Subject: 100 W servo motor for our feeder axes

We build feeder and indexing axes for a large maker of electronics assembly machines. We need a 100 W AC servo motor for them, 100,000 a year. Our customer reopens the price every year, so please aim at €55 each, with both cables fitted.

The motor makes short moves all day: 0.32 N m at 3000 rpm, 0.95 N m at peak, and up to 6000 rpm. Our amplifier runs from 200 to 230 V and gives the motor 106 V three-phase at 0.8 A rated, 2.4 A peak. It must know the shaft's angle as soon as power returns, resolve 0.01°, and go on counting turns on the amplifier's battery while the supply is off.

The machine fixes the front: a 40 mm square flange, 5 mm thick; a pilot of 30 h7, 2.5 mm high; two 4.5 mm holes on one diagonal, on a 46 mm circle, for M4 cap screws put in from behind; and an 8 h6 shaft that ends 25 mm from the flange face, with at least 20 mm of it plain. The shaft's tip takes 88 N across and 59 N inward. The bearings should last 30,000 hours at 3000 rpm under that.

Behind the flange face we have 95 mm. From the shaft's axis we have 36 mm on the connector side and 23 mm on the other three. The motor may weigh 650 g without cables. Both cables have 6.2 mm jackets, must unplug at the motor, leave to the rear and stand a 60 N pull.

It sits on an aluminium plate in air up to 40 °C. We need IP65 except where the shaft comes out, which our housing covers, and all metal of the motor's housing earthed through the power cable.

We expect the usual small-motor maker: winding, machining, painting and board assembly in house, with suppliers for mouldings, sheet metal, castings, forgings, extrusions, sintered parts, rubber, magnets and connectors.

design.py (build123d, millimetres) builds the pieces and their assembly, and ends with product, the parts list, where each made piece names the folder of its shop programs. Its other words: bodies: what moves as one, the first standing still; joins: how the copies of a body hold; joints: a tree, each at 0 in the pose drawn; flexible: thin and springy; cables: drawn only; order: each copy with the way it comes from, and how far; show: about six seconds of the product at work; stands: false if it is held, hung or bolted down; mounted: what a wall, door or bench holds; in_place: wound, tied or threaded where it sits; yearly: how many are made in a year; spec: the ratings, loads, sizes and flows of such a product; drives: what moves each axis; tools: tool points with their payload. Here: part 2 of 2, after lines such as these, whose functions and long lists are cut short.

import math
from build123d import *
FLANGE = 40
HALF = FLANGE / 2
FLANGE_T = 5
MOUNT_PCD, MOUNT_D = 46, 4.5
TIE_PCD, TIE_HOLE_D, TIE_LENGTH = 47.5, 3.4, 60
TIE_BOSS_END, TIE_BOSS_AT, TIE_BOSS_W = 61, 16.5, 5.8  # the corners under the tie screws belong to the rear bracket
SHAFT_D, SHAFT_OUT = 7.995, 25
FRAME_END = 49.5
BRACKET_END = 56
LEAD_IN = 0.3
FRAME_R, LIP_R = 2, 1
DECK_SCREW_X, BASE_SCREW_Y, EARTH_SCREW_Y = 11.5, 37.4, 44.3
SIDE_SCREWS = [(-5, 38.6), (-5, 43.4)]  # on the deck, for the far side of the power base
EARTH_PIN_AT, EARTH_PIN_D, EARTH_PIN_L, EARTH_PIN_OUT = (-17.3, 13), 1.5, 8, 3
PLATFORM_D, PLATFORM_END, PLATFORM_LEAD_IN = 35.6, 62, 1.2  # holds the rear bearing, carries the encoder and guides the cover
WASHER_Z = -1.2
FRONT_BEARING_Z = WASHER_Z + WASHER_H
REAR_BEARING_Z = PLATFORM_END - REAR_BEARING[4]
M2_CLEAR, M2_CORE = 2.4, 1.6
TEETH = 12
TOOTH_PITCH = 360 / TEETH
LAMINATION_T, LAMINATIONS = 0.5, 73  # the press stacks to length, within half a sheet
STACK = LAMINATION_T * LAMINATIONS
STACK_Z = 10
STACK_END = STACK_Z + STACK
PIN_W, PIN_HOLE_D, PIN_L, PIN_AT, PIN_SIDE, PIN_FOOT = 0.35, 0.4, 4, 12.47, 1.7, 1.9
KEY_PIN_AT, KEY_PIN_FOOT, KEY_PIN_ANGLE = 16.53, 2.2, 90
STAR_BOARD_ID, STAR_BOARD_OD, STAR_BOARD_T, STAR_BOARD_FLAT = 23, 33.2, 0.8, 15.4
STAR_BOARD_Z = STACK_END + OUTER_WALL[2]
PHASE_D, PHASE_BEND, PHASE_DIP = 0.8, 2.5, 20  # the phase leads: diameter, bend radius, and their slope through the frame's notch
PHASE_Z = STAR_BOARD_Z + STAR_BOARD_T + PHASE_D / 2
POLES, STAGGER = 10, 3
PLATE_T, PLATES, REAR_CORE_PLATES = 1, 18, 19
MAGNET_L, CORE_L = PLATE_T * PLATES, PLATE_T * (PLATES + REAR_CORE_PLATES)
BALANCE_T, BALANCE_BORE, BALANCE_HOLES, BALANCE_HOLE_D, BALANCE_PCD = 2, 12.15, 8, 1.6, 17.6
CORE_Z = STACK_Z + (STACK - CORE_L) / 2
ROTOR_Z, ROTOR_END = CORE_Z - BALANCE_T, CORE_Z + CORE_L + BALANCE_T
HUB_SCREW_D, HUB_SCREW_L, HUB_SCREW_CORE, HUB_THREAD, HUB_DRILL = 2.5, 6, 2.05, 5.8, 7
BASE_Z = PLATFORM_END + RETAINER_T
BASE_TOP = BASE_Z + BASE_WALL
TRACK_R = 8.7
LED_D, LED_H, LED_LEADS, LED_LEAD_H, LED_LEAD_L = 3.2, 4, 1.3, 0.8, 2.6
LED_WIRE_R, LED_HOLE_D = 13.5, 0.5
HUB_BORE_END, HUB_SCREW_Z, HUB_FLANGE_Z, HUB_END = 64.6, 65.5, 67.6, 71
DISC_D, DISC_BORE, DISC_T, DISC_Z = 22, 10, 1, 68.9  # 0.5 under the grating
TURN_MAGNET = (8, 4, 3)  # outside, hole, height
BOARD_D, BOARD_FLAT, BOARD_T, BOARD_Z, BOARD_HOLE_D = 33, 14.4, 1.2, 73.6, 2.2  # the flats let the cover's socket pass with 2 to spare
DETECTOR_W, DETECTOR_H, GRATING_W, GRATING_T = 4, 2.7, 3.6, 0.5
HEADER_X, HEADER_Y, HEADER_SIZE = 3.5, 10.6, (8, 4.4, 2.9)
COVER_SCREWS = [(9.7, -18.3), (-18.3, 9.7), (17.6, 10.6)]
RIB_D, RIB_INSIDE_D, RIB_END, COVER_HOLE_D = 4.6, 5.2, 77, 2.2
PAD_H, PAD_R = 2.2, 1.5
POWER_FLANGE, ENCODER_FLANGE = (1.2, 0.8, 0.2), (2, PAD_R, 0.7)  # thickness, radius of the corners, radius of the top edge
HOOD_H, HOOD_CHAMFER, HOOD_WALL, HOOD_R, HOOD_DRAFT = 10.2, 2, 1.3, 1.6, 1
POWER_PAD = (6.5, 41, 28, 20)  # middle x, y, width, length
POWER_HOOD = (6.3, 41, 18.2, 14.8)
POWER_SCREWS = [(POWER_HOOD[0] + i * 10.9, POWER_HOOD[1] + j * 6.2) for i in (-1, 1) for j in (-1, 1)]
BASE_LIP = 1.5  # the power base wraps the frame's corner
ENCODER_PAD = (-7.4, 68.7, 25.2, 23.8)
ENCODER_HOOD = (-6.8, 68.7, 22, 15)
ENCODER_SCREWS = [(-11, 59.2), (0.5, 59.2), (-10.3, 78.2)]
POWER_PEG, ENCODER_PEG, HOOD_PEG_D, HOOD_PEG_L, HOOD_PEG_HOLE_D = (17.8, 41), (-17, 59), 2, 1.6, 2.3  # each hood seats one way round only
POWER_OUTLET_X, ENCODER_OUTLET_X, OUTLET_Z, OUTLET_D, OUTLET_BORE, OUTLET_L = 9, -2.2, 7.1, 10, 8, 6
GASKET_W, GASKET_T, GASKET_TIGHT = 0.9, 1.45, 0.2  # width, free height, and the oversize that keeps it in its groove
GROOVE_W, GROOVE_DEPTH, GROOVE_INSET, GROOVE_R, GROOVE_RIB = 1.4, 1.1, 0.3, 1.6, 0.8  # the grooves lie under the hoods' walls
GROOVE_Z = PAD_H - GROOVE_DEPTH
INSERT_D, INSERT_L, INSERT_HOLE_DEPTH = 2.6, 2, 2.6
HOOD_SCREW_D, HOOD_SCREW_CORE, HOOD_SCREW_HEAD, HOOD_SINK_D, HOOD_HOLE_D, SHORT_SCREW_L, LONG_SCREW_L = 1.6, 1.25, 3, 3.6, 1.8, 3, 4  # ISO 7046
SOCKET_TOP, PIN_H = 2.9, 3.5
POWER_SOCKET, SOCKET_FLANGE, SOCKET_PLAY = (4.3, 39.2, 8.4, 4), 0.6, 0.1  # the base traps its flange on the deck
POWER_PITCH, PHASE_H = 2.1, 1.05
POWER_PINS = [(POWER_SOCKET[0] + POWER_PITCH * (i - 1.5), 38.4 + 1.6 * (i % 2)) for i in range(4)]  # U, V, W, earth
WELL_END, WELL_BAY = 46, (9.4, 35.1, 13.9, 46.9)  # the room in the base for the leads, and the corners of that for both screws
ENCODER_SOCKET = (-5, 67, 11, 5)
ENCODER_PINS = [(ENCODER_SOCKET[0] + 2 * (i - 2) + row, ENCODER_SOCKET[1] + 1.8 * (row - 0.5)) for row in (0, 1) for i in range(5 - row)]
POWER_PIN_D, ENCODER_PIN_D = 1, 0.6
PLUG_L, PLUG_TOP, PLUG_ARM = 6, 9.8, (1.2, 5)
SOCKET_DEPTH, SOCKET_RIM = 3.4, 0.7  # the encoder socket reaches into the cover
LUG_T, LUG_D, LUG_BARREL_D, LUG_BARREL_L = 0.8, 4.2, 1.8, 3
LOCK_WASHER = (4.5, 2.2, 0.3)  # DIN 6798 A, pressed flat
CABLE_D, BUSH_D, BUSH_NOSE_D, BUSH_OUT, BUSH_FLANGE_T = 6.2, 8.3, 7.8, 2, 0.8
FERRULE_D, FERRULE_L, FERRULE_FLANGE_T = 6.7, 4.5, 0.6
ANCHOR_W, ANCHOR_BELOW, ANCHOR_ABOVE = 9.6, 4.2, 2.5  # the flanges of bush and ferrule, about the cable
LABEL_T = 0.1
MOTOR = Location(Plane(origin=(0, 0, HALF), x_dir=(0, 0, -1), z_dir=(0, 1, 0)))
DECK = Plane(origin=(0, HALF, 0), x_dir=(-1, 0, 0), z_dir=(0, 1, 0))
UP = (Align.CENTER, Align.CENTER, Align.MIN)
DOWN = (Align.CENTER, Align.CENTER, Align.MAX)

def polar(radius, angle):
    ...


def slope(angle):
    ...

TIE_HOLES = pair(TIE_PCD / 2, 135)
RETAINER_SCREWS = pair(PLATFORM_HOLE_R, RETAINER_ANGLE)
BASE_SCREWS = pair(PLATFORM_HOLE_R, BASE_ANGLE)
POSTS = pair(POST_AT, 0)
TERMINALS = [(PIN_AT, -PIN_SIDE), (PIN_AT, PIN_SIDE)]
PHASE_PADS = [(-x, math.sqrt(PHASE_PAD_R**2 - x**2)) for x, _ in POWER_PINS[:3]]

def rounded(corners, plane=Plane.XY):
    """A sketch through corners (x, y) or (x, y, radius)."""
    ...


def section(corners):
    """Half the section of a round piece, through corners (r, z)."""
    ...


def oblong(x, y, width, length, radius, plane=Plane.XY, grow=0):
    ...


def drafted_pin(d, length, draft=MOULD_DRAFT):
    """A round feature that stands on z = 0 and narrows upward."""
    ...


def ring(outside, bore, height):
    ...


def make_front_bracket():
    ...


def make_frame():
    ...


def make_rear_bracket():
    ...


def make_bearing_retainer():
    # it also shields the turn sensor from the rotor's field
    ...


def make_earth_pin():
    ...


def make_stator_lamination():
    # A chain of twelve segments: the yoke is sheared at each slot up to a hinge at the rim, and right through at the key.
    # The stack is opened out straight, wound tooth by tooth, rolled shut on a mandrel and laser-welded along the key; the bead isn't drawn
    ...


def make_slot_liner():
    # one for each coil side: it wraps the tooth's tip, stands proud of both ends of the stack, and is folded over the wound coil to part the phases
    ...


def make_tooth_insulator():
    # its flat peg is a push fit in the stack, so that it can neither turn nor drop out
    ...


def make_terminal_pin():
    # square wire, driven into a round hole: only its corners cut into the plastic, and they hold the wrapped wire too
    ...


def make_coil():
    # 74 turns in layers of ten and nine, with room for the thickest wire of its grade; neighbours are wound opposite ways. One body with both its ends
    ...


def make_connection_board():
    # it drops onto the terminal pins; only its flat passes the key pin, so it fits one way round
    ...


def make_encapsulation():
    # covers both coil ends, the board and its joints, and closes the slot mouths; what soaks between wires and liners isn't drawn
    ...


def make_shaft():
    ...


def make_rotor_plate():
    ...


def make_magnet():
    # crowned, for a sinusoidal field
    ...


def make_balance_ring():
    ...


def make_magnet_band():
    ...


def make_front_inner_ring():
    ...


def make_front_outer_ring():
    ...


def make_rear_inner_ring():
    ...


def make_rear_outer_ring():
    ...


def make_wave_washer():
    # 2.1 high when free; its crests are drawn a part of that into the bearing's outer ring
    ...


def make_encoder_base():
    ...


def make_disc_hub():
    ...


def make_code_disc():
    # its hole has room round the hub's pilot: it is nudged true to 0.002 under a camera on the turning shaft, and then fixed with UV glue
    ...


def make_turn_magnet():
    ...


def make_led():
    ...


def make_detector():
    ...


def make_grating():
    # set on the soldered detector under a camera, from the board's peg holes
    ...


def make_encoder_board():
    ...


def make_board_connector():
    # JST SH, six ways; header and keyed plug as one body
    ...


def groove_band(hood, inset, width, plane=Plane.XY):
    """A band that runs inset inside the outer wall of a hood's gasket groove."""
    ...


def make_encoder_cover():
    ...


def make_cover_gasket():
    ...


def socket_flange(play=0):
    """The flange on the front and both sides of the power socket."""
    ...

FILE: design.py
def make_power_base():
    x, y, width, length = POWER_SOCKET
    left, right, front, back = x - width / 2 - SOCKET_PLAY, x + width / 2 + SOCKET_PLAY, y - length / 2 - SOCKET_PLAY, y + length / 2 + SOCKET_PLAY
    x0, y0, x1, y1 = WELL_BAY
    outline = oblong(*POWER_PAD, POWER_FLANGE[1])
    with BuildPart() as base:
        extrude(outline, amount=-BASE_LIP)
        extrude(oblong(0, -HALF, FLANGE, FLANGE, FRAME_R, Plane.XZ), amount=-FRAME_END - FLANGE_T, mode=Mode.SUBTRACT)
        extrude(outline, amount=PAD_H, taper=HOOD_DRAFT)
        extrude(groove_band(POWER_HOOD, 0, GROOVE_W, Plane.XY.offset(PAD_H)), amount=-GROOVE_DEPTH, mode=Mode.SUBTRACT)
        # the window for the socket, the well for its leads and the earth lug, and the rebate over its flange
        extrude(rounded([(left, front, 0.5), (right, front, 0.5), (right, back), (x1, back), (x1, y1, 0.5), (right, y1), (right, WELL_END), (left, WELL_END, 0.5)]), amount=PAD_H, mode=Mode.SUBTRACT)
        extrude(oblong((x0 + x1) / 2, (y0 + y1) / 2, x1 - x0, y1 - y0, 0.5, Plane.XY.offset(PAD_H)), amount=-GROOVE_DEPTH, mode=Mode.SUBTRACT)
        extrude(socket_flange(SOCKET_PLAY), amount=SOCKET_FLANGE, mode=Mode.SUBTRACT)
        with Locations(Plane.XY.offset(PAD_H)):
            with Locations((DECK_SCREW_X, BASE_SCREW_Y)):
                Hole(M2_CLEAR / 2 - 0.1)
            with Locations(*SIDE_SCREWS):
                CounterSinkHole(HOOD_HOLE_D / 2, HOOD_SINK_D / 2, counter_sink_angle=90)
            with Locations(*POWER_SCREWS):
                Hole(INSERT_D / 2, PAD_H)
            with Locations(POWER_PEG):
                Hole(HOOD_PEG_HOLE_D / 2, HOOD_PEG_L + 0.1)
    return base.part


def hood_block(hood, inset):
    """A hood's outside, or its inside."""
    with BuildPart() as block:
        extrude(oblong(*hood, max(HOOD_R - inset, 0.5), grow=-inset), amount=HOOD_H - HOOD_CHAMFER - inset * slope(22.5), taper=HOOD_DRAFT)
        shoulder = block.faces().sort_by(Axis.Z)[-1]
        rise = HOOD_H - inset - shoulder.center().Z
        loft([shoulder, oblong(*hood, max(HOOD_R - inset, 0.5) * 0.6, Plane.XY.offset(HOOD_H - inset), -inset - rise - 0.15)], ruled=True)
    return block.part


def inner_wall(hood):
    """Where the cable's axis meets the inside of a hood's rear wall."""
    return hood[1] + hood[3] / 2 - HOOD_WALL - (OUTLET_Z - PAD_H) * slope(HOOD_DRAFT)


def outlet_plane(hood, outlet_x):
    """At the mouth of a hood's cable outlet, looking in."""
    return Plane(origin=(outlet_x, inner_wall(hood) + OUTLET_L, OUTLET_Z - PAD_H), x_dir=(1, 0, 0), z_dir=(0, -1, 0))


def outlet_bore(hood, outlet_x):
    with BuildPart() as bore:
        with Locations(outlet_plane(hood, outlet_x)):
            add(drafted_pin(OUTLET_BORE, OUTLET_L + HOOD_CHAMFER))
    return bore.part


def plug_hood(pad, flange, hood, outlet_x, screws, peg):
    mouth, foot = outlet_plane(hood, outlet_x), OUTLET_Z - PAD_H
    thickness, corner, edge = flange
    with BuildPart() as part:
        extrude(oblong(*pad, corner), amount=thickness, taper=HOOD_DRAFT)
        fillet(part.faces().sort_by(Axis.Z)[-1].edges(), edge)
        add(hood_block(hood, 0))
        with BuildSketch(mouth):  # the arch over the cable
            with BuildLine():
                arch = ThreePointArc(polar(OUTLET_D / 2, HOOD_DRAFT), (0, OUTLET_D / 2), polar(OUTLET_D / 2, 180 - HOOD_DRAFT))
                side = OUTLET_D / 2 + foot * slope(HOOD_DRAFT)
                Polyline(arch @ 1, (-side, -foot), (side, -foot), arch @ 0)
            make_face()
        extrude(amount=OUTLET_L + HOOD_CHAMFER, dir=mouth.z_dir)
        add(hood_block(hood, HOOD_WALL), mode=Mode.SUBTRACT)
        add(outlet_bore(hood, outlet_x), mode=Mode.SUBTRACT)
        with Locations(*[(x, y, thickness) for x, y in screws]):
            CounterSinkHole(HOOD_HOLE_D / 2, HOOD_SINK_D / 2, thickness, 90)
        with Locations(peg):
            Cylinder(HOOD_PEG_D / 2, HOOD_PEG_L, align=DOWN)
        chamfer(part.faces().sort_by(Axis.Z)[0].edges(), LEAD_IN)
    return part.part


def make_power_hood():
    return plug_hood(POWER_PAD, POWER_FLANGE, POWER_HOOD, POWER_OUTLET_X, POWER_SCREWS, POWER_PEG)


def make_encoder_hood():
    return plug_hood(ENCODER_PAD, ENCODER_FLANGE, ENCODER_HOOD, ENCODER_OUTLET_X, ENCODER_SCREWS, ENCODER_PEG)


def hood_gasket(hood):
    with BuildPart() as gasket:
        extrude(groove_band((0, 0, *hood[2:]), -GASKET_TIGHT / 2, GASKET_W), amount=GASKET_T)
        fillet(gasket.faces().sort_by(Axis.Z)[-1].edges(), 0.4 * GASKET_W)
    return gasket.part


def make_power_gasket():
    return hood_gasket(POWER_HOOD)


def make_encoder_gasket():
    return hood_gasket(ENCODER_HOOD)


def anchor_flange():
    """The flange of bush and ferrule: wider than the outlet, and kept from turning by the hood's side wall."""
    return oblong(0, (ANCHOR_ABOVE - ANCHOR_BELOW) / 2, ANCHOR_W, ANCHOR_ABOVE + ANCHOR_BELOW, 0.5)


def make_cable_bush():
    # pushed in from inside the hood, where the ferrule traps its flange; the outlet squeezes it onto the cable's jacket
    cable, sleeve, step, end = CABLE_D / 2, FERRULE_D / 2, BUSH_FLANGE_T - FERRULE_L, -OUTLET_L - BUSH_OUT
    with BuildPart() as bush:
        extrude(anchor_flange(), amount=BUSH_FLANGE_T)
        Hole(sleeve)
        revolve(section([(sleeve, BUSH_FLANGE_T), (BUSH_D / 2, BUSH_FLANGE_T), (BUSH_D / 2, -OUTLET_L), (BUSH_NOSE_D / 2, end), (cable, end), (cable, step), (sleeve, step)]), Axis.Z)
    return bush.part


def make_power_socket():
    # closed underneath; the leads' crimp contacts click into cavities from the rear, which aren't drawn
    with BuildPart() as socket:
        extrude(oblong(*POWER_SOCKET, 0.5), amount=SOCKET_TOP)
        extrude(socket_flange(), amount=SOCKET_FLANGE)
        with Locations(*[(*pin, SOCKET_TOP) for pin in POWER_PINS]):
            Cylinder(POWER_PIN_D / 2, PIN_H, align=UP)
        with Locations((*socket_key(POWER_SOCKET), SOCKET_TOP)):
            Box(2, 0.8, PIN_H, align=UP)
    return socket.part


def socket_key(socket):
    return socket[0] + 3, socket[1] - socket[3] / 2 + 0.4


def make_encoder_socket():
    with BuildPart() as socket:
        extrude(oblong(*ENCODER_SOCKET, 0.6, Plane.XY.offset(-SOCKET_DEPTH)), amount=SOCKET_DEPTH + SOCKET_TOP)
        extrude(oblong(*ENCODER_SOCKET, 0.6, Plane.XY.offset(GROOVE_Z), SOCKET_RIM), amount=SOCKET_TOP - GROOVE_Z)
        with Locations(*[(*pin, SOCKET_TOP) for pin in ENCODER_PINS]):
            Cylinder(ENCODER_PIN_D / 2, PIN_H, align=UP)
        with Locations((*socket_key(ENCODER_SOCKET), SOCKET_TOP)):
            Box(2, 0.8, PIN_H, align=UP)
    return socket.part


def plug_front(hood):
    return hood[1] - hood[3] / 2 + HOOD_WALL + 0.25


def plug_back(hood):
    return plug_front(hood) + PLUG_L


def jacket_end(hood):
    return inner_wall(hood) - BUSH_FLANGE_T - FERRULE_FLANGE_T


def plug_insert(hood, outlet_x, socket, pins, pin_d):
    """The contact block that lies in a hood: the cores go in on the cable's axis, and two arms hold the ferrule against the bush."""
    x, _, width, _ = hood
    y, inside = plug_front(hood) + PLUG_L / 2, width - 2 * HOOD_WALL - 0.5
    with BuildPart() as plug:
        extrude(oblong(x, y, inside, PLUG_L, 0.6, Plane.XY.offset(SOCKET_TOP)), amount=PLUG_TOP - SOCKET_TOP)
        extrude(oblong(x, y + 0.75, inside - 3, PLUG_L - 1.5, 0.6, Plane.XY.offset(PLUG_TOP)), amount=PAD_H + HOOD_H - HOOD_WALL - PLUG_TOP)
        with Locations(*[(outlet_x + i * (ANCHOR_W - PLUG_ARM[0]) / 2, y, OUTLET_Z - 0.5) for i in (-1, 1)]):
            Box(PLUG_ARM[0], jacket_end(hood) - y, PLUG_ARM[1], align=(Align.CENTER, Align.MIN, Align.CENTER))
        with Locations(*[(*pin, SOCKET_TOP) for pin in pins]):
            Cylinder(pin_d / 2, PIN_H + 0.5, align=UP, mode=Mode.SUBTRACT)
        with Locations((*socket_key(socket), SOCKET_TOP)):
            Box(2.2, 1, PIN_H + 0.5, align=UP, mode=Mode.SUBTRACT)
    return plug.part


def make_power_plug():
    return plug_insert(POWER_HOOD, POWER_OUTLET_X, POWER_SOCKET, POWER_PINS, POWER_PIN_D)


def make_encoder_plug():
    return plug_insert(ENCODER_HOOD, ENCODER_OUTLET_X, ENCODER_SOCKET, ENCODER_PINS, ENCODER_PIN_D)


def make_earth_lug():
    # a flag terminal, whose barrel is in line with the socket's earth contact
    reach = DECK_SCREW_X - POWER_PINS[3][0]
    with BuildPart() as lug:
        Cylinder(LUG_D / 2, LUG_T, align=UP)
        with Locations((-reach / 2, 0)):
            Box(reach, 2, LUG_T, align=UP)
        with Locations(Pos(-reach, 0, LUG_BARREL_D / 2) * Rot(90, 0, 0)):
            Cylinder(LUG_BARREL_D / 2, LUG_BARREL_L)
        Hole(2.2 / 2)
    return lug.part


def make_lock_washer():
    # its teeth bite through the frame's paint; drawn as a plain ring
    return ring(*LOCK_WASHER)


def make_power_line_plug():
    # four ways at a pitch of 4.2, latched; the cable enters at the origin
    with BuildPart() as plug:
        with Locations((7, 0, 0)):
            Box(14, 9.8, 9.8)
        with Locations(Plane.YZ.offset(14)):
            with GridLocations(4.2, 4.2, 2, 2):
                Box(3.7, 3.7, 10, align=UP)
                Cylinder(1.1, 10, align=UP, mode=Mode.SUBTRACT)
        with Locations((11, 0, 4.9)):
            Box(3, 3.4, 1.6, align=UP)
        with Locations((14, 0, 6.5)):
            Box(16, 3.4, 1, align=UP)
    return plug.part


def make_encoder_line_plug():
    # six ways, shielded, keyed by two bevels; the cable enters at the origin
    with BuildPart() as plug:
        extrude(oblong(0, 0, 18, 9.8, 1.5, Plane.YZ), amount=30)
        extrude(rounded([(-5.5, -1.2), (-3.8, -2.7), (5.5, -2.7), (5.5, 2.7), (-3.8, 2.7), (-5.5, 1.2)], Plane.YZ.offset(30)), amount=8)
        with Locations((35, 0.4, 0)):
            Box(6, 7, 2.4, mode=Mode.SUBTRACT)
    return plug.part


def make_marker_sleeve():
    # a clip round the cable, along z, with a pocket for the marker card
    with BuildPart() as sleeve:
        add(ring(CABLE_D + 1.2, CABLE_D, 4))
        extrude(oblong(0, CABLE_D / 2 + 1.3, 5.5, 2.4, 0.6, Plane.XY.offset(-8)), amount=15)
        extrude(oblong(0, CABLE_D / 2 + 1.3, 4.5, 1.4, 0.2, Plane.XY.offset(-8)), amount=15, mode=Mode.SUBTRACT)
    return sleeve.part


def make_ferrule():
    # crimped on 88 square millimetres of jacket, in two beads that aren't drawn; its flange passes pull and twist to the hood's wall
    with BuildPart() as ferrule:
        extrude(anchor_flange(), amount=FERRULE_FLANGE_T)
        with Locations((0, 0, FERRULE_FLANGE_T)):
            Cylinder(FERRULE_D / 2, FERRULE_FLANGE_T + FERRULE_L, align=DOWN)
        Hole(CABLE_D / 2)
    return ferrule.part


def make_warning_label():
    with BuildPart() as label:
        extrude(rounded([(0, -8, 0.8), (0, 8, 0.8), (-14, 0, 0.8)]), amount=LABEL_T)
    return label.part


def make_rating_label():
    with BuildPart() as label:
        extrude(oblong(0, 0, 11.5, 29, 0.8), amount=LABEL_T)
    return label.part


# ---------------------------------------------------------------- screws


def shank(d, length):
    return [(0, -length), (0.38 * d, -length), (d / 2, 0.12 * d - length)]


def cross_recess(d):
    with BuildPart() as recess:
        with BuildSketch():
            Rectangle(d, d / 4)
            Rectangle(d / 4, d)
        extrude(amount=-0.45 * d)
    return recess.part


def pan_screw(d, length, head, height):
    with BuildPart() as screw:
        revolve(section([*shank(d, length), (d / 2, 0), (head / 2, 0), (head / 2, height, 0.55 * height), (0, height)]), Axis.Z)
        with Locations((0, 0, height)):
            add(cross_recess(d), mode=Mode.SUBTRACT)
    return screw.part


def cap_screw(d, length, head, key):
    with BuildPart() as screw:
        revolve(section([*shank(d, length), (d / 2, 0), (head / 2, 0), (head / 2, 0.9 * d), (head / 2 - 0.1 * d, d), (0, d)]), Axis.Z)
        with BuildSketch(Plane.XY.offset(d)):
            RegularPolygon(key / 2, 6, major_radius=False)
        extrude(amount=-0.55 * d, mode=Mode.SUBTRACT)
    return screw.part


def make_tie_screw():
    return cap_screw(3, TIE_LENGTH, 5.5, 2.5)


def make_hub_screw():
    return cap_screw(HUB_SCREW_D, HUB_SCREW_L, 4.5, 2)


def make_short_screw():
    return pan_screw(2, 4, 4, 1.6)


def make_retainer_screw():
    return pan_screw(2, 5, 4, 1.6)


def make_base_screw():
    return pan_screw(2, 6, 4, 1.6)


def make_cover_screw():
    return pan_screw(2, 25, 4, 1.6)


def make_board_screw():
    with BuildPart() as screw:
        revolve(section([(0, -6), (0.2, -6), (1, -4.4), (1, 0), (1.9, 0), (1.9, 1.66, 0.8), (0, 1.66)]), Axis.Z)
        with Locations((0, 0, 1.66)):
            add(cross_recess(2), mode=Mode.SUBTRACT)
    return screw.part


def hood_screw(length):
    head, core, sink = HOOD_SCREW_HEAD / 2, HOOD_SCREW_D / 2, HOOD_SINK_D / 2
    with BuildPart() as screw:
        revolve(section([*shank(HOOD_SCREW_D, length), (core, core - sink), (head, head - sink), (head, 0), (0, 0)]), Axis.Z)
        add(cross_recess(HOOD_SCREW_D * 0.8), mode=Mode.SUBTRACT)
    return screw.part


def make_power_hood_screw():
    return hood_screw(SHORT_SCREW_L)


def make_encoder_hood_screw():
    return hood_screw(LONG_SCREW_L)


def make_insert():
    with BuildPart() as insert:
        Cylinder(INSERT_D / 2, INSERT_L, align=DOWN)
        Hole(HOOD_SCREW_D / 2)
    return insert.part


# ---------------------------------------------------------------- assembly


def at(z, x=0, y=0, turn=0):
    return MOTOR * Pos(x, y, z) * Rot(0, 0, turn)


def on_deck(z=0, x=0, y=0):
    return MOTOR * Location(DECK) * Pos(x, y, z)


TOOTH_ANGLES = [k * TOOTH_PITCH for k in range(TEETH)]
CORES = [(CORE_Z, 0, PLATES), (CORE_Z + PLATES * PLATE_T, STAGGER, REAR_CORE_PLATES)]
MAGNET_ROWS = [(CORE_Z, 0), (CORE_Z + CORE_L - MAGNET_L, STAGGER)]  # each lies against its balance ring
HOOD_SCREWS = POWER_SCREWS + ENCODER_SCREWS
ANCHORS = [on_deck(PAD_H) * Location(outlet_plane(hood, x)) * Pos(0, 0, OUTLET_L) for hood, x in ((POWER_HOOD, POWER_OUTLET_X), (ENCODER_HOOD, ENCODER_OUTLET_X))]
LUG_Z = LOCK_WASHER[2]
WARNING_LABEL_AT, RATING_LABEL_AT = (11, 17.5, FLANGE), (-11.5, 21.5, FLANGE)

PLUG_Z = 4.9
POWER_COIL = [(-66, 103, 26), (-93, 106, 28), (-110, 95, 27), (-120, 74, 30), (-118, 52, 33), (-105, 32, 31), (-82, 19, 32), (-63, 23, 32), (-52, 36, 31), (-54, 62, 28), (-79, 91, 24), (-118, 102, 20),
              (-142, 88, 24), (-146, 62, 24), (-135, 36, 20), (-119, 15, 14), (-99, -2, 9), (-78, -8, 6), (-63, -6, 7), (-48, 4, 12), (-41, 20, 18), (-42, 38, 17), (-49, 66, 7), (-52, 92, PLUG_Z)]
ENCODER_COIL = [(-55, 121, 17), (-89, 129, 15), (-117, 124, 14), (-139, 101, 14), (-141, 73, 21), (-128, 49, 33), (-107, 40, 43), (-83, 40, 45), (-65, 47, 43), (-54, 61, 38), (-56, 83, 29), (-77, 101, 15),
                (-102, 96, 14), (-117, 70, 20), (-111, 40, 23), (-92, 20, 23), (-74, 15, 23), (-61, 20, 23), (-51, 35, 23), (-56, 62, 20), (-83, 86, 12), (-120, 92, 5), (-139, 76, 13), (-138, 54, 17),
                (-122, 33, 14), (-101, 17, 11), (-81, 11, 10), (-63, 15, 10), (-51, 30, 9), (-56, 55, 5), (-85, 78, 6), (-107, 73, 10), (-114, 60, 11), (-109, 44, 12), (-92, 36, 11), (-74, 43, 12),
                (-65, 60, 13), (-71, 91, 5), (-76, 120, PLUG_Z)]
MARKER_ON = 20  # the point of the power cable that carries the marker sleeve
MARKER_WAY = Vector(POWER_COIL[MARKER_ON + 1]) - Vector(POWER_COIL[MARKER_ON - 1])
MARKER_AT = Location(Plane(origin=POWER_COIL[MARKER_ON], x_dir=Vector(1, 0, 1).cross(MARKER_WAY), z_dir=MARKER_WAY))

if __name__ == "__main__":
    lamination, liner, insulator, coil, magnet = make_stator_lamination(), make_slot_liner(), make_tooth_insulator(), make_coil(), make_magnet()
    plate, balance_ring, bush, insert = make_rotor_plate(), make_balance_ring(), make_cable_bush(), make_insert()
    tie_screw, short_screw, base_screw, cover_screw = make_tie_screw(), make_short_screw(), make_base_screw(), make_cover_screw()
    retainer_screw, board_screw, ferrule = make_retainer_screw(), make_board_screw(), make_ferrule()
    power_hood_screw, encoder_hood_screw = make_power_hood_screw(), make_encoder_hood_screw()
    earth_pin, terminal_pin = make_earth_pin(), make_terminal_pin()
    assembly = Compound(children=[
        at(0) * make_frame(),  # Frame-1
        at(0) * make_front_bracket(),  # Front bracket-1
        at(0) * make_rear_bracket(),  # Rear bracket-1
        *[at(TIE_BOSS_END, x, y) * tie_screw for x, y in TIE_HOLES],  # Tie screw
        *[at(z, *EARTH_PIN_AT) * earth_pin for z in (FLANGE_T - EARTH_PIN_OUT, FRAME_END + EARTH_PIN_OUT - EARTH_PIN_L)],  # Earth pin
        *[at(STACK_Z + k * LAMINATION_T) * lamination for k in range(LAMINATIONS)],  # Stator lamination
        *[at(STACK_Z + STACK / 2, turn=a) * Rot(flip, 0, 0) * liner for flip in (0, 180) for a in TOOTH_ANGLES],  # Slot liner
        *[at(STACK_Z, turn=a) * Rot(180, 0, 0) * insulator for a in TOOTH_ANGLES],  # Tooth insulator
        *[at(STACK_END, turn=a) * insulator for a in TOOTH_ANGLES],  # Tooth insulator
        *[at(STACK_END + PIN_FOOT, turn=a) * Pos(x, y) * terminal_pin for a in TOOTH_ANGLES for x, y in TERMINALS],  # Terminal pin
        at(STACK_END + KEY_PIN_FOOT, *polar(KEY_PIN_AT, KEY_PIN_ANGLE)) * terminal_pin,  # Key pin-1
        *[at(STACK_Z, turn=a) * coil for a in TOOTH_ANGLES],  # Coil
        at(STACK_Z) * make_encapsulation(),  # Encapsulation-1
        at(STAR_BOARD_Z) * make_connection_board(),  # Connection board-1
        at(0) * make_shaft(),  # Shaft-1
        *[at(z + k * PLATE_T, turn=a) * plate for z, a, count in CORES for k in range(count)],  # Rotor plate
        *[at(z, turn=a + k * 360 / POLES) * magnet for z, a in MAGNET_ROWS for k in range(POLES)],  # Magnet
        *[at(z) * balance_ring for z in (ROTOR_Z, ROTOR_END - BALANCE_T)],  # Balance ring
        at(ROTOR_Z) * make_magnet_band(),  # Magnet band-1
        at(WASHER_Z) * make_wave_washer(),  # Wave washer-1
        at(FRONT_BEARING_Z) * make_front_inner_ring(),  # Front bearing inner-1
        at(FRONT_BEARING_Z) * make_front_outer_ring(),  # Front bearing outer-1
        at(REAR_BEARING_Z) * make_rear_inner_ring(),  # Rear bearing inner-1
        at(REAR_BEARING_Z) * make_rear_outer_ring(),  # Rear bearing outer-1
        at(PLATFORM_END) * make_bearing_retainer(),  # Bearing retainer-1

        *[at(BASE_Z, x, y) * retainer_screw for x, y in RETAINER_SCREWS],  # Retainer screw
        at(0) * make_encoder_base(),  # Encoder base-1
        *[at(BASE_TOP, x, y) * base_screw for x, y in BASE_SCREWS],  # Base screw
        at(BASE_TOP, 0, -TRACK_R) * make_led(),  # LED-1
        at(0) * make_disc_hub(),  # Disc hub-1
        at(HUB_SCREW_Z) * make_hub_screw(),  # Hub screw-1
        at(DISC_Z) * make_code_disc(),  # Code disc-1
        at(HUB_END - TURN_MAGNET[2]) * make_turn_magnet(),  # Turn magnet-1
        at(BOARD_Z) * make_encoder_board(),  # Encoder board-1
        at(BOARD_Z, 0, -TRACK_R) * make_detector(),  # Detector-1
        at(BOARD_Z - DETECTOR_H, 0, -TRACK_R) * make_grating(),  # Grating-1
        at(BOARD_Z + BOARD_T, HEADER_X, HEADER_Y) * make_board_connector(),  # Board connector-1
        *[at(BOARD_Z + BOARD_T, x, y) * board_screw for x, y in POSTS],  # Board screw
        at(BRACKET_END) * make_cover_gasket(),  # Cover gasket-1
        at(0) * make_encoder_cover(),  # Encoder cover-1
        *[at(RIB_END, x, y) * cover_screw for x, y in COVER_SCREWS],  # Cover screw
        on_deck() * make_power_socket(),  # Power socket-1
        on_deck() * make_power_base(),  # Power base-1
        on_deck(GROOVE_Z, DECK_SCREW_X, BASE_SCREW_Y) * short_screw,  # Power base screw-1
        *[on_deck(PAD_H, x, y) * encoder_hood_screw for x, y in SIDE_SCREWS],  # Base side screw
        on_deck(0, DECK_SCREW_X, EARTH_SCREW_Y) * make_lock_washer(),  # Lock washer-1
        on_deck(LUG_Z, DECK_SCREW_X, EARTH_SCREW_Y) * make_earth_lug(),  # Earth lug-1
        on_deck(LUG_Z + LUG_T, DECK_SCREW_X, EARTH_SCREW_Y) * short_screw,  # Earth screw-1
        on_deck(GROOVE_Z, *POWER_HOOD[:2]) * make_power_gasket(),  # Power gasket-1
        on_deck() * make_power_plug(),  # Power plug-1
        on_deck(PAD_H) * make_power_hood(),  # Power hood-1
        on_deck() * make_encoder_socket(),  # Encoder socket-1
        on_deck(GROOVE_Z, *ENCODER_HOOD[:2]) * make_encoder_gasket(),  # Encoder gasket-1
        on_deck() * make_encoder_plug(),  # Encoder plug-1
        on_deck(PAD_H) * make_encoder_hood(),  # Encoder hood-1
        *[place * bush for place in ANCHORS],  # Cable bush
        *[place * Pos(0, 0, BUSH_FLANGE_T) * ferrule for place in ANCHORS],  # Ferrule
        *[on_deck(PAD_H, x, y) * insert for x, y in HOOD_SCREWS],  # Insert
        *[on_deck(PAD_H + POWER_FLANGE[0], x, y) * power_hood_screw for x, y in POWER_SCREWS],  # Power hood screw
        *[on_deck(PAD_H + ENCODER_FLANGE[0], x, y) * encoder_hood_screw for x, y in ENCODER_SCREWS],  # Encoder hood screw
        Pos(WARNING_LABEL_AT) * make_warning_label(),  # Warning label-1
        Pos(RATING_LABEL_AT) * make_rating_label(),  # Rating label-1
        MARKER_AT * make_marker_sleeve(),  # Marker sleeve-1
        Location(POWER_COIL[-1], (0, 0, 90)) * make_power_line_plug(),  # Power line plug-1
        Location(ENCODER_COIL[-1], (0, 0, 90)) * make_encoder_line_plug(),  # Encoder line plug-1
    ])


# ---------------------------------------------------------------- product

FRONT, REAR, SIDE, ABOVE = [0, -1, 0], [0, 1, 0], [-1, 0, 0], [0, 0, 1]
INWARD, DOWNWARD = [1, 0, 0], [0, 0, -1]
BLACK_PLASTIC, DARK_PAINT = "#232325 plastic", "#3a3937 paint"
PBT = "PBT-GF30 V0"
TERMINAL_PIN = {"bought": "tinned bronze terminal pin, 0.35 square x 4, pointed, 3 A", "material": "phosphor bronze", "finish": "tin", "grams": 0.004}


def copies(name, last, first=1):
    return [f"{name}-{k}" for k in range(first, last + 1)]


def put(names, way, travel):
    return {"put": [names] if isinstance(names, str) else names, "from": way, "travel": travel}


def stacked(names):
    return [{"put": names[:1]}, *[put(name, REAR, 5) for name in names[1:]]]


def hood_screw_piece(length):
    return {"bought": f"countersunk screw ISO 7046 M1.6x{length}, yellow zinc, with locking patch", "material": "steel", "finish": "brass", "grams": 0.02 * length,
            "threads": [{"male": True, "d": HOOD_SCREW_D, "pitch": 0.35, "from": [0, 0, (HOOD_SCREW_D - HOOD_SINK_D) / 2], "to": [0, 0, -length]}]}


def spot(place):
    return [round(v, 3) for v in place.position]


def lead(d, finish, *points):
    return {"d": d, "finish": finish, "through": [["stator", spot(place), way] for place, way in points]}


def coiled_cable(hood, outlet_x, straight, coil):
    """From the ferrule in a hood, straight out through the bush, and on through the coil."""
    start = [spot(on_deck(OUTLET_Z, outlet_x, y)) for y in (jacket_end(hood), straight)]
    points = start + [list(p) for p in coil]
    ways = [REAR, REAR, *([round(v, 3) for v in (Vector(b) - Vector(a)).normalized()] for a, b in zip(points[1:], points[3:])), REAR]
    return {"d": CABLE_D, "finish": "black rubber", "through": [["stator", p, w] for p, w in zip(points, ways)]}


def cores(hood, outlet_x, d, places, spread, colours):
    """A cable's cores, which fan out a little from the jacket's end into the contact block."""
    return [lead(d, f"{colour} plastic", *[(on_deck(OUTLET_Z + k * v, outlet_x + k * u, y), REAR) for k, y in ((spread, plug_back(hood)), (1, jacket_end(hood)))])
            for (u, v), colour in zip(places, colours)]


def phase_lead(x, y, colour):
    """Insulated for 600 V all the way from the socket's cavity, down through the frame's notch, to its joint under the resin."""
    along, down = polar(1, PHASE_DIP)
    sloping = [round(down, 3), round(along, 3), 0]
    return lead(PHASE_D, f"{colour} plastic", (on_deck(PHASE_H, -x, SOCKET_BACK), REAR), (on_deck(PHASE_H - PHASE_BEND * (1 - along), -x, SOCKET_BACK + PHASE_BEND * down), sloping),
                (at(PHASE_Z - PHASE_BEND * (1 - down), x, STAR_BOARD_FLAT + PHASE_BEND * along), sloping), (at(PHASE_Z, x, STAR_BOARD_FLAT), INWARD), (at(PHASE_Z, x, y), INWARD))


POWER_COLOURS, SIGNAL_COLOURS = ("red", "white", "black", "green"), ("red", "black", "orange", "blue", "white", "grey")
POWER_CORES = cores(POWER_HOOD, POWER_OUTLET_X, 1.6, [polar(1.2, 45 + 90 * k) for k in range(4)], 1.4, POWER_COLOURS)
ENCODER_CORES = cores(ENCODER_HOOD, ENCODER_OUTLET_X, 0.9, [polar(1.1, 60 * k) for k in range(6)], 1.5, SIGNAL_COLOURS)
SOCKET_BACK = POWER_SOCKET[1] + POWER_SOCKET[3] / 2
PHASE_LEADS = [phase_lead(x, y, colour) for (x, y), colour in zip(PHASE_PADS, POWER_COLOURS)]
EARTH_LEAD = lead(1, "green plastic", *[(on_deck(LUG_Z + LUG_BARREL_D / 2, POWER_PINS[3][0], y), REAR) for y in (SOCKET_BACK, EARTH_SCREW_Y - LUG_BARREL_L / 2)])
SIGNAL_D, SIGNAL_BEND, SIGNAL_Y = 0.6, 1.85, HALF - SOCKET_DEPTH + 0.7
SIGNAL_Z = BOARD_Z + BOARD_T + HEADER_SIZE[2] / 2
LOOP_X, LOOP_Y = -1.5, 0


def signal_lead(k, colour):
    """From the board's plug in a loop over the board to the socket, so that the cover comes off with the plug still in."""
    x, mouth, top = HEADER_X + k - 2.5, HEADER_Y + HEADER_SIZE[1] / 2 + 1, SIGNAL_Z + 2 * SIGNAL_BEND
    back, end = 2 * LOOP_X - x, ENCODER_SOCKET[1] + 2 - 0.8 * k
    return lead(SIGNAL_D, f"{colour} plastic", (at(SIGNAL_Z, x, mouth), SIDE), (at(top - SIGNAL_BEND, x, mouth + SIGNAL_BEND), REAR), (at(top, x, mouth), INWARD),
                (at(top, x, LOOP_Y), INWARD), (at(top, LOOP_X, LOOP_Y + LOOP_X - x), ABOVE), (at(top, back, LOOP_Y), SIDE), (at(top, back, SIGNAL_Y - SIGNAL_BEND), SIDE),
                (at(top - SIGNAL_BEND, back, SIGNAL_Y), FRONT), (at(end + SIGNAL_BEND, back, SIGNAL_Y), FRONT), (at(end, back + SIGNAL_BEND, SIGNAL_Y), DOWNWARD),
                (at(end, 0.2 - ENCODER_SOCKET[0] - ENCODER_SOCKET[2] / 2, SIGNAL_Y), DOWNWARD))


SIGNAL_LEADS = [signal_lead(k, colour) for k, colour in enumerate(SIGNAL_COLOURS)]
LED_LEAD_Z = BASE_TOP + LED_LEAD_H
LED_WIRES = [lead(0.5, colour, (at(LED_LEAD_Z, x, -TRACK_R - LED_LEAD_L), INWARD), (at(LED_LEAD_Z + LED_WIRE_R - TRACK_R - LED_LEAD_L, x, -LED_WIRE_R), REAR), (at(BOARD_Z, x, -LED_WIRE_R), REAR))
             for x, colour in ((LED_LEADS / 2, "red plastic"), (-LED_LEADS / 2, "black plastic"))]

STACK_COPIES, COILS, PINS = copies("Stator lamination", LAMINATIONS), copies("Coil", TEETH), copies("Terminal pin", 2 * TEETH)
LEFT_LINERS, RIGHT_LINERS = copies("Slot liner", TEETH), copies("Slot liner", 2 * TEETH, TEETH + 1)
FRONT_INSULATORS, REAR_INSULATORS = copies("Tooth insulator", TEETH), copies("Tooth insulator", 2 * TEETH, TEETH + 1)
FRONT_PLATES, REAR_PLATES = copies("Rotor plate", PLATES), copies("Rotor plate", PLATES + REAR_CORE_PLATES, PLATES + 1)
FRONT_MAGNETS, REAR_MAGNETS = copies("Magnet", POLES), copies("Magnet", 2 * POLES, POLES + 1)
ANCHOR_WAYS = [[[0, -length, 0], [15, 0, 0]] for length in (OUTLET_L + BUSH_OUT + 0.3, FERRULE_L + 0.3)]
KEY_INSULATOR = REAR_INSULATORS[TOOTH_ANGLES.index(KEY_PIN_ANGLE)]
FRONT_BEARING_COPIES, REAR_BEARING_COPIES = ["Front bearing inner-1", "Front bearing outer-1"], ["Rear bearing inner-1", "Rear bearing outer-1"]

product = {
    "name": "AC servo motor, 100 W, 40 mm flange",
    "yearly": 100000,
    "pieces": {
        "Frame": {"folder": "frame", "material": "aluminium 6063-T6", "finish": DARK_PAINT},
        "Front bracket": {"folder": "front_bracket", "material": "aluminium A380", "finish": "aluminium"},
        "Rear bracket": {"folder": "rear_bracket", "material": "aluminium A380", "finish": DARK_PAINT},
        "Stator lamination": {"folder": "stator_lamination", "material": "electrical steel M400-50A", "finish": "steel"},
        "Tooth insulator": {"folder": "tooth_insulator", "material": PBT, "finish": "#e4dcc4 plastic"},
        "Connection board": {"folder": "connection_board", "material": "FR4", "finish": "green plastic"},
        "Shaft": {"folder": "shaft", "material": "steel C45", "finish": "bright steel"},
        "Rotor plate": {"folder": "rotor_plate", "material": "steel DC01", "finish": "steel"},
        "Balance ring": {"folder": "balance_ring", "material": "brass C260", "finish": "brass"},
        "Bearing retainer": {"folder": "bearing_retainer", "material": "steel DC01", "finish": "zinc steel"},
        "Encoder base": {"folder": "encoder_base", "material": PBT, "finish": BLACK_PLASTIC},
        "Disc hub": {"folder": "disc_hub", "material": "aluminium 6061-T6", "finish": "aluminium"},
        "Encoder board": {"folder": "encoder_board", "material": "FR4", "finish": "green plastic"},
        "Encoder cover": {"folder": "encoder_cover", "material": PBT, "finish": "#3a3937 plastic"},
        "Cover gasket": {"folder": "cover_gasket", "material": "rubber NBR", "finish": "black rubber"},
        "Power base": {"folder": "power_base", "material": PBT, "finish": BLACK_PLASTIC},
        "Power hood": {"folder": "power_hood", "material": PBT, "finish": BLACK_PLASTIC},
        "Encoder hood": {"folder": "encoder_hood", "material": PBT, "finish": BLACK_PLASTIC},
        "Power gasket": {"folder": "power_gasket", "material": "rubber NBR", "finish": "black rubber"},
        "Encoder gasket": {"folder": "encoder_gasket", "material": "rubber NBR", "finish": "black rubber"},
        "Cable bush": {"folder": "cable_bush", "material": "rubber NBR", "finish": "black rubber"},
        "Coil": {"bought": "enamelled copper wire 0.25 grade 2, 74 turns, 2.4 ohms, 0.8 A", "material": "copper", "finish": "copper", "grams": 3.07},
        "Terminal pin": TERMINAL_PIN,
        "Key pin": TERMINAL_PIN,
        "Slot liner": {"bought": "creased slot liner, polyester film 0.15 x 11.3 x 39.5, class B", "material": "PET", "finish": "white plastic", "grams": 0.09, "flexible": True},
        "Encapsulation": {"bought": "mineral-filled epoxy potting resin, class B", "material": "epoxy resin", "finish": "#6b4a22 plastic", "grams": 4.3},
        "Magnet": {"bought": "arc magnet NdFeB N45SH, crowned, 18 x 5.7 x 1.8", "material": "neodymium magnet", "finish": "nickel", "grams": 1.15},
        # glass thread that is limp while it is wound and stiff once cured
        "Magnet band": {"bought": "glass thread band with epoxy, wound 0.15 thick", "material": "glass fibre fabric", "finish": "#d9d2a8 plastic", "grams": 0.8, "flexible": True},
        "Front bearing inner": {"bought": "BEARING 6900"},
        "Front bearing outer": {"bought": "BEARING 6900"},
        "Rear bearing inner": {"bought": "BEARING 608"},
        "Rear bearing outer": {"bought": "BEARING 608"},
        "Wave washer": {"bought": "wave spring washer for a 22 bore, 21.6 x 17.8 x 0.3, free height 2.1, 30 N at 1.2", "material": "spring steel", "finish": "bright steel", "grams": 0.277, "flexible": True},
        "Earth pin": {"bought": "slotted spring pin ISO 8752 1.5 x 8, heavy duty", "material": "spring steel", "finish": "zinc steel", "grams": 0.066, "flexible": True},
        "Code disc": {"bought": "code disc 22 x 10 x 1, chrome on glass, 512 lines and a 9-bit pseudo-random code track", "material": "glass", "finish": "clear", "grams": 0.75},
        "Grating": {"bought": "encoder index grating 3.6 x 3.6 x 0.5, chrome on glass", "material": "glass", "finish": "clear", "grams": 0.02},
        "LED": {"bought": "infrared LED 850 nm with collimating lens, 1.5 V 20 mA", "material": "epoxy", "finish": "clear", "grams": 0.1},
        "Detector": {"bought": "photodiode array for absolute encoders, with differential sine and cosine, code shift register and light monitor, 3.3 V 5 mA", "material": "epoxy", "finish": "black plastic", "grams": 0.1},
        "Turn magnet": {"bought": "ring magnet 8 x 4 x 3, magnetised across, neodymium", "material": "neodymium magnet", "finish": "nickel", "grams": 0.85},
        "Board connector": {"bought": "JST SH 6-way header with keyed plug, 50 V 1 A", "material": "PA6", "finish": "white plastic", "grams": 0.25},
        "Power socket": {"bought": "servo power connector, 4-pin keyed flanged socket with crimp contacts, 250 V 3 A", "material": "PBT-GF30", "finish": "black plastic", "grams": 0.4},
        "Power plug": {"bought": "servo power connector, 4-way keyed plug insert, 250 V 3 A", "material": "PBT-GF30", "finish": "#55585c plastic", "grams": 1.6},
        "Encoder socket": {"bought": "servo encoder connector, 9-pin keyed socket, 30 V 1 A", "material": "PBT-GF30", "finish": "black plastic", "grams": 0.9},
        "Encoder plug": {"bought": "servo encoder connector, 9-way keyed plug insert, 30 V 1 A", "material": "PBT-GF30", "finish": "#55585c plastic", "grams": 1.9},
        "Power line plug": {"bought": "4-way latching power plug, pitch 4.2, 250 V 9 A", "material": "PA6", "finish": "white plastic", "grams": 3},
        "Encoder line plug": {"bought": "6-way shielded encoder plug SC-06, 30 V 1 A", "material": "PBT-GF30", "finish": "black plastic", "grams": 9},
        "Earth lug": {"bought": "flag ring terminal M2 for the earth lead", "material": "copper", "finish": "tin", "grams": 0.2},
        "Lock washer": {"bought": "serrated lock washer DIN 6798 A 2.2", "material": "spring steel", "finish": "zinc steel", "grams": 0.03},
        "Ferrule": {"bought": "flanged crimp sleeve for a 6.2 jacket, holds 150 N", "material": "brass", "finish": "brass", "grams": 0.4},
        "Marker sleeve": {"bought": "clear cable marker tag", "material": "PVC", "finish": "clear", "grams": 0.2},
        "Warning label": {"bought": "self-adhesive polyester label, triangle 16", "material": "PET", "finish": "#e9e48c plastic", "grams": 0.02},
        "Rating label": {"bought": "self-adhesive polyester label 29 x 11.5", "material": "PET", "finish": "#55565a plastic", "grams": 0.05},
        "Tie screw": {"bought": f"ISO4762 M3x{TIE_LENGTH}"},
        "Hub screw": {"bought": f"ISO4762 M2.5x{HUB_SCREW_L}"},
        "Retainer screw": {"bought": "ISO7045 M2x5"},
        "Power base screw": {"bought": "ISO7045 M2x4"},
        "Earth screw": {"bought": "ISO7045 M2x4"},
        "Base screw": {"bought": "ISO7045 M2x6"},
        "Cover screw": {"bought": "pan head screw DIN 7985 M2x25, cross recess, with locking patch", "material": "steel", "finish": "blackened steel", "grams": 0.75,
                        "threads": [{"male": True, "d": 2, "pitch": 0.4, "from": [0, 0, 0], "to": [0, 0, -25]}]},
        "Board screw": {"bought": "TAPPING 2x6"},
        "Insert": {"bought": "INSERT M1.6x2"},
        "Power hood screw": hood_screw_piece(SHORT_SCREW_L),
        "Encoder hood screw": hood_screw_piece(LONG_SCREW_L),
        "Base side screw": hood_screw_piece(LONG_SCREW_L),
    },
    "bodies": {
        "stator": ["Frame-1"],
        "rotor": ["Shaft-1", *FRONT_PLATES, *REAR_PLATES, *FRONT_MAGNETS, *REAR_MAGNETS, *copies("Balance ring", 2), "Magnet band-1", "Front bearing inner-1", "Rear bearing inner-1",
                  "Disc hub-1", "Hub screw-1", "Code disc-1", "Turn magnet-1"],
    },
    "joins": [
        *[[a, b, "glue"] for stack in (STACK_COPIES, FRONT_PLATES, REAR_PLATES) for a, b in zip(stack, stack[1:])],  # bonding varnish
        *[[copy, "Frame-1", "glue"] for copy in STACK_COPIES],  # heat-conducting retaining compound, with the key behind it
        *[[insulator, STACK_COPIES[end], "press"] for side, end in ((FRONT_INSULATORS, 0), (REAR_INSULATORS, -1)) for insulator in side],
        *[[pin, REAR_INSULATORS[k // 2], "press"] for k, pin in enumerate(PINS)],
        ["Key pin-1", KEY_INSULATOR, "press"],
        *[[coil, insulator, "tie"] for side in (FRONT_INSULATORS, REAR_INSULATORS) for coil, insulator in zip(COILS, side)],
        *[[pin, other, "solder"] for k, pin in enumerate(PINS) for other in (COILS[k // 2], "Connection board-1")],
        *[["Encapsulation-1", copy, "glue"] for copy in (STACK_COPIES[0], STACK_COPIES[-1], "Connection board-1")],  # it bonds the whole winding
        *[[plate, "Shaft-1", "press"] for plate in FRONT_PLATES + REAR_PLATES],
        *[[magnet, plates[PLATES // 2], "glue"] for row, plates in ((FRONT_MAGNETS, FRONT_PLATES), (REAR_MAGNETS, REAR_PLATES)) for magnet in row],  # to every plate of its row
        *[[copy, other, "glue"] for copy in copies("Balance ring", 2) for other in ("Shaft-1", "Magnet band-1")],
        ["Front bearing inner-1", "Shaft-1", "press"],
        ["Rear bearing inner-1", "Shaft-1", "press"],
        ["Rear bearing outer-1", "Rear bracket-1", "glue"],  # retaining compound
        # threadlocker; the hub's screw grips with 0.7 N m, and speeding up asks 0.012 either way round
        ["Hub screw-1", "Shaft-1", "glue"],
        *[[screw, "Front bracket-1", "glue"] for screw in copies("Tie screw", 2)],
        *[[screw, "Rear bracket-1", "glue"] for screw in copies("Retainer screw", 2) + copies("Base screw", 2)],
        ["Power base screw-1", "Frame-1", "glue"],
        ["Code disc-1", "Disc hub-1", "glue"],
        ["Turn magnet-1", "Disc hub-1", "glue"],
        ["LED-1", "Encoder base-1", "glue"],
        ["Detector-1", "Encoder board-1", "solder"],
        ["Board connector-1", "Encoder board-1", "solder"],
        ["Grating-1", "Detector-1", "glue"],
        # the tie screws clamp the brackets on bare faces; these and the power base's underside are sealed with a liquid gasket that peels off
        *[[pin, "Frame-1", "press"] for pin in copies("Earth pin", 2)],
        ["Earth pin-1", "Front bracket-1", "press"],
        ["Earth pin-2", "Rear bracket-1", "press"],
        ["Encoder socket-1", "Encoder cover-1", "glue"],
        ["Power plug-1", "Power hood-1", "glue"],
        ["Encoder plug-1", "Encoder hood-1", "glue"],
        ["Power gasket-1", "Power base-1", "press"],
        ["Encoder gasket-1", "Encoder cover-1", "press"],
        ["Cable bush-1", "Power hood-1", "press"],
        ["Cable bush-2", "Encoder hood-1", "press"],
        # the inserts are knurled and melted in
        *[[insert, "Power base-1", "press"] for insert in copies("Insert", 4)],
        *[[insert, "Encoder cover-1", "press"] for insert in copies("Insert", 7, 5)],
        ["Warning label-1", "Frame-1", "glue"],
        ["Rating label-1", "Frame-1", "glue"],
    ],
    "joints": [{"name": "shaft", "type": "hinge", "on": "stator", "moves": "rotor", "at": [0, 0, HALF], "axis": FRONT}],
    "drives": [{"joint": "shaft", "by": ["Coil-1", "Magnet-1"], "rated": 0.32, "peak": 0.95, "speed": 36000, "brake": False}],
    "tools": [{"on": "Shaft-1", "at": [0, -SHAFT_OUT, HALF], "payload_kg": 9}],  # 88 N across the tip
    # Rails, all from the amplifier, which also holds the fuses, the overload trip, the stop circuit and the dynamic brake:
    #   U, V, W   106 V three-phase, 0.8 A rated, 2.4 A peak: power cable, plug and socket, three phase leads, connection board, terminal pins, twelve coils in star
    #   earth     power cable, plug and socket, earth lead, lug, lock washer and earth screw on the frame; from there by the earth pins to both brackets
    #   5 V       0.1 A: encoder cable, plug and socket, signal leads, encoder board; its 3.3 V regulator feeds detector, amplifier, controller and line driver
    #   LED       20 mA at most from the 5 V, by the two LED wires; a loop on the board holds the light at the detector's monitor steady
    #   battery   3.6 V, some microamperes: the same way, through a diode that bars charging, to the turn sensor
    #   position  RS-485 pair from the line driver, past a TVS array at the board's connector, back through the signal leads and the encoder cable, with its shield
    "cables": [
        coiled_cable(POWER_HOOD, POWER_OUTLET_X, 66, POWER_COIL),
        coiled_cable(ENCODER_HOOD, ENCODER_OUTLET_X, 88, ENCODER_COIL),
        *POWER_CORES, *ENCODER_CORES, *PHASE_LEADS, EARTH_LEAD, *SIGNAL_LEADS, *LED_WIRES,
    ],
    "order": [
        {"group": "wound stator", "steps": [
            *stacked(STACK_COPIES),
            put(LEFT_LINERS, REAR, 45), put(RIGHT_LINERS, REAR, 45), put(FRONT_INSULATORS, FRONT, 10), put(REAR_INSULATORS, REAR, 10), put([*PINS, "Key pin-1"], REAR, 10),
            *[{"put": [coil], "in_place": "wound"} for coil in COILS],  # with the hinged stack opened out, which is then rolled shut
            put("Connection board-1", REAR, 10),
            {"put": ["Encapsulation-1"], "in_place": "poured"}]},
        {"group": "framed stator", "steps": [{"put": ["Frame-1"]}, put("@wound stator", FRONT, 55), put("Earth pin-1", FRONT, 10), put("Earth pin-2", REAR, 10)]},
        {"group": "rear core", "steps": stacked(REAR_PLATES)},
        {"group": "front core", "steps": stacked(FRONT_PLATES)},
        {"put": ["Shaft-1"]},
        put("Balance ring-2", FRONT, 80), put("@rear core", FRONT, 80), put(REAR_MAGNETS, FRONT, 80), put("@front core", FRONT, 60), put(FRONT_MAGNETS, FRONT, 60), put("Balance ring-1", FRONT, 40),
        {"put": ["Magnet band-1"], "in_place": "wound"},
        put(FRONT_BEARING_COPIES, FRONT, 40),
        {"group": "front end", "steps": [{"put": ["Front bracket-1"]}, put("Wave washer-1", REAR, 15)]},
        put("@front end", FRONT, 35),
        # The nest now grips the shaft's end, with its tip on the anvil and the flange on a sprung ring; the stator is lowered over the rotor on guides
        put("@framed stator", REAR, 65),
        {"group": "rear end", "steps": [{"put": ["Rear bracket-1"]}, put(REAR_BEARING_COPIES, REAR, 15), put("Bearing retainer-1", REAR, 10), put(copies("Retainer screw", 2), REAR, 10)]},
        put("@rear end", REAR, 20),  # a sleeve of 12 presses on the inner ring, through the retainer's bore, so that no balls take the force
        put(copies("Tie screw", 2), REAR, 70),
        put("Power socket-1", SIDE, 15), put("Lock washer-1", SIDE, 15), put("Earth lug-1", SIDE, 15), put("Earth screw-1", SIDE, 15),
        {"group": "power base", "steps": [{"put": ["Power base-1"]}, put(copies("Insert", 4), SIDE, 8)]},
        put("@power base", SIDE, 15), put(["Power base screw-1", *copies("Base side screw", 2)], SIDE, 15),
        {"group": "light", "steps": [{"put": ["Encoder base-1"]}, put("LED-1", REAR, 20)]},
        put("@light", REAR, 15), put(copies("Base screw", 2), REAR, 25),
        put("Disc hub-1", REAR, 20), put("Hub screw-1", REAR, 25),
        put("Code disc-1", REAR, 15), put("Turn magnet-1", REAR, 15),  # the disc is centred on the turning shaft before its glue is cured
        {"group": "board", "steps": [{"put": ["Encoder board-1"]}, put("Detector-1", FRONT, 10), put("Board connector-1", REAR, 10), put("Grating-1", FRONT, 10)]},
        put("@board", REAR, 15), put(copies("Board screw", 2), REAR, 15),  # then one turn against a master encoder stores the error table and the rotor's zero
        put("Cover gasket-1", REAR, 30),
        {"group": "cover", "steps": [{"put": ["Encoder cover-1"]}, put(copies("Insert", 7, 5), SIDE, 8), put("Encoder socket-1", SIDE, 15)]},
        put("@cover", REAR, 30), put(copies("Cover screw", 3), REAR, 35),
        put(["Power gasket-1", "Encoder gasket-1"], SIDE, 15),
        {"group": "power cable", "steps": [{"put": ["Power hood-1"]}, *[{"put": [copy], "path": way} for copy, way in zip(("Cable bush-1", "Ferrule-1"), ANCHOR_WAYS)], put("Power plug-1", INWARD, 15)]},
        put("@power cable", SIDE, 15),
        {"group": "encoder cable", "steps": [{"put": ["Encoder hood-1"]}, *[{"put": [copy], "path": way} for copy, way in zip(("Cable bush-2", "Ferrule-2"), ANCHOR_WAYS)], put("Encoder plug-1", INWARD, 15)]},
        put("@encoder cable", SIDE, 15), put(copies("Power hood screw", 4) + copies("Encoder hood screw", 3), SIDE, 20),
        put(["Warning label-1", "Rating label-1"], ABOVE, 10),
        put(["Marker sleeve-1", "Power line plug-1", "Encoder line plug-1"], ABOVE, 50),
    ],
    "show": [{"move": {"shaft": 270}, "seconds": 1.2}, {"move": {"shaft": -90}, "seconds": 1.3}, {"move": {"shaft": 1440}, "seconds": 3.5, "steady": True}],
    "spec": {
        "grams": 560, "volts": 106, "watts": 100,  # the mass is without cables
        "ip": 65,  # except at the shaft, which has no seal
        "mates": [["Front bracket-1", f"PCD {MOUNT_PCD}"]],
        "loads": [{"on": "Shaft-1", "newtons": 88, "way": DOWNWARD, "at": [0, -SHAFT_OUT, HALF]}, {"on": "Shaft-1", "newtons": 59, "way": REAR, "at": [0, -SHAFT_OUT, HALF]}, {"joint": "shaft", "newton_metres": 0.95}],
    },
    "stands": False,
    "mounted": ["Front bracket-1"],
}
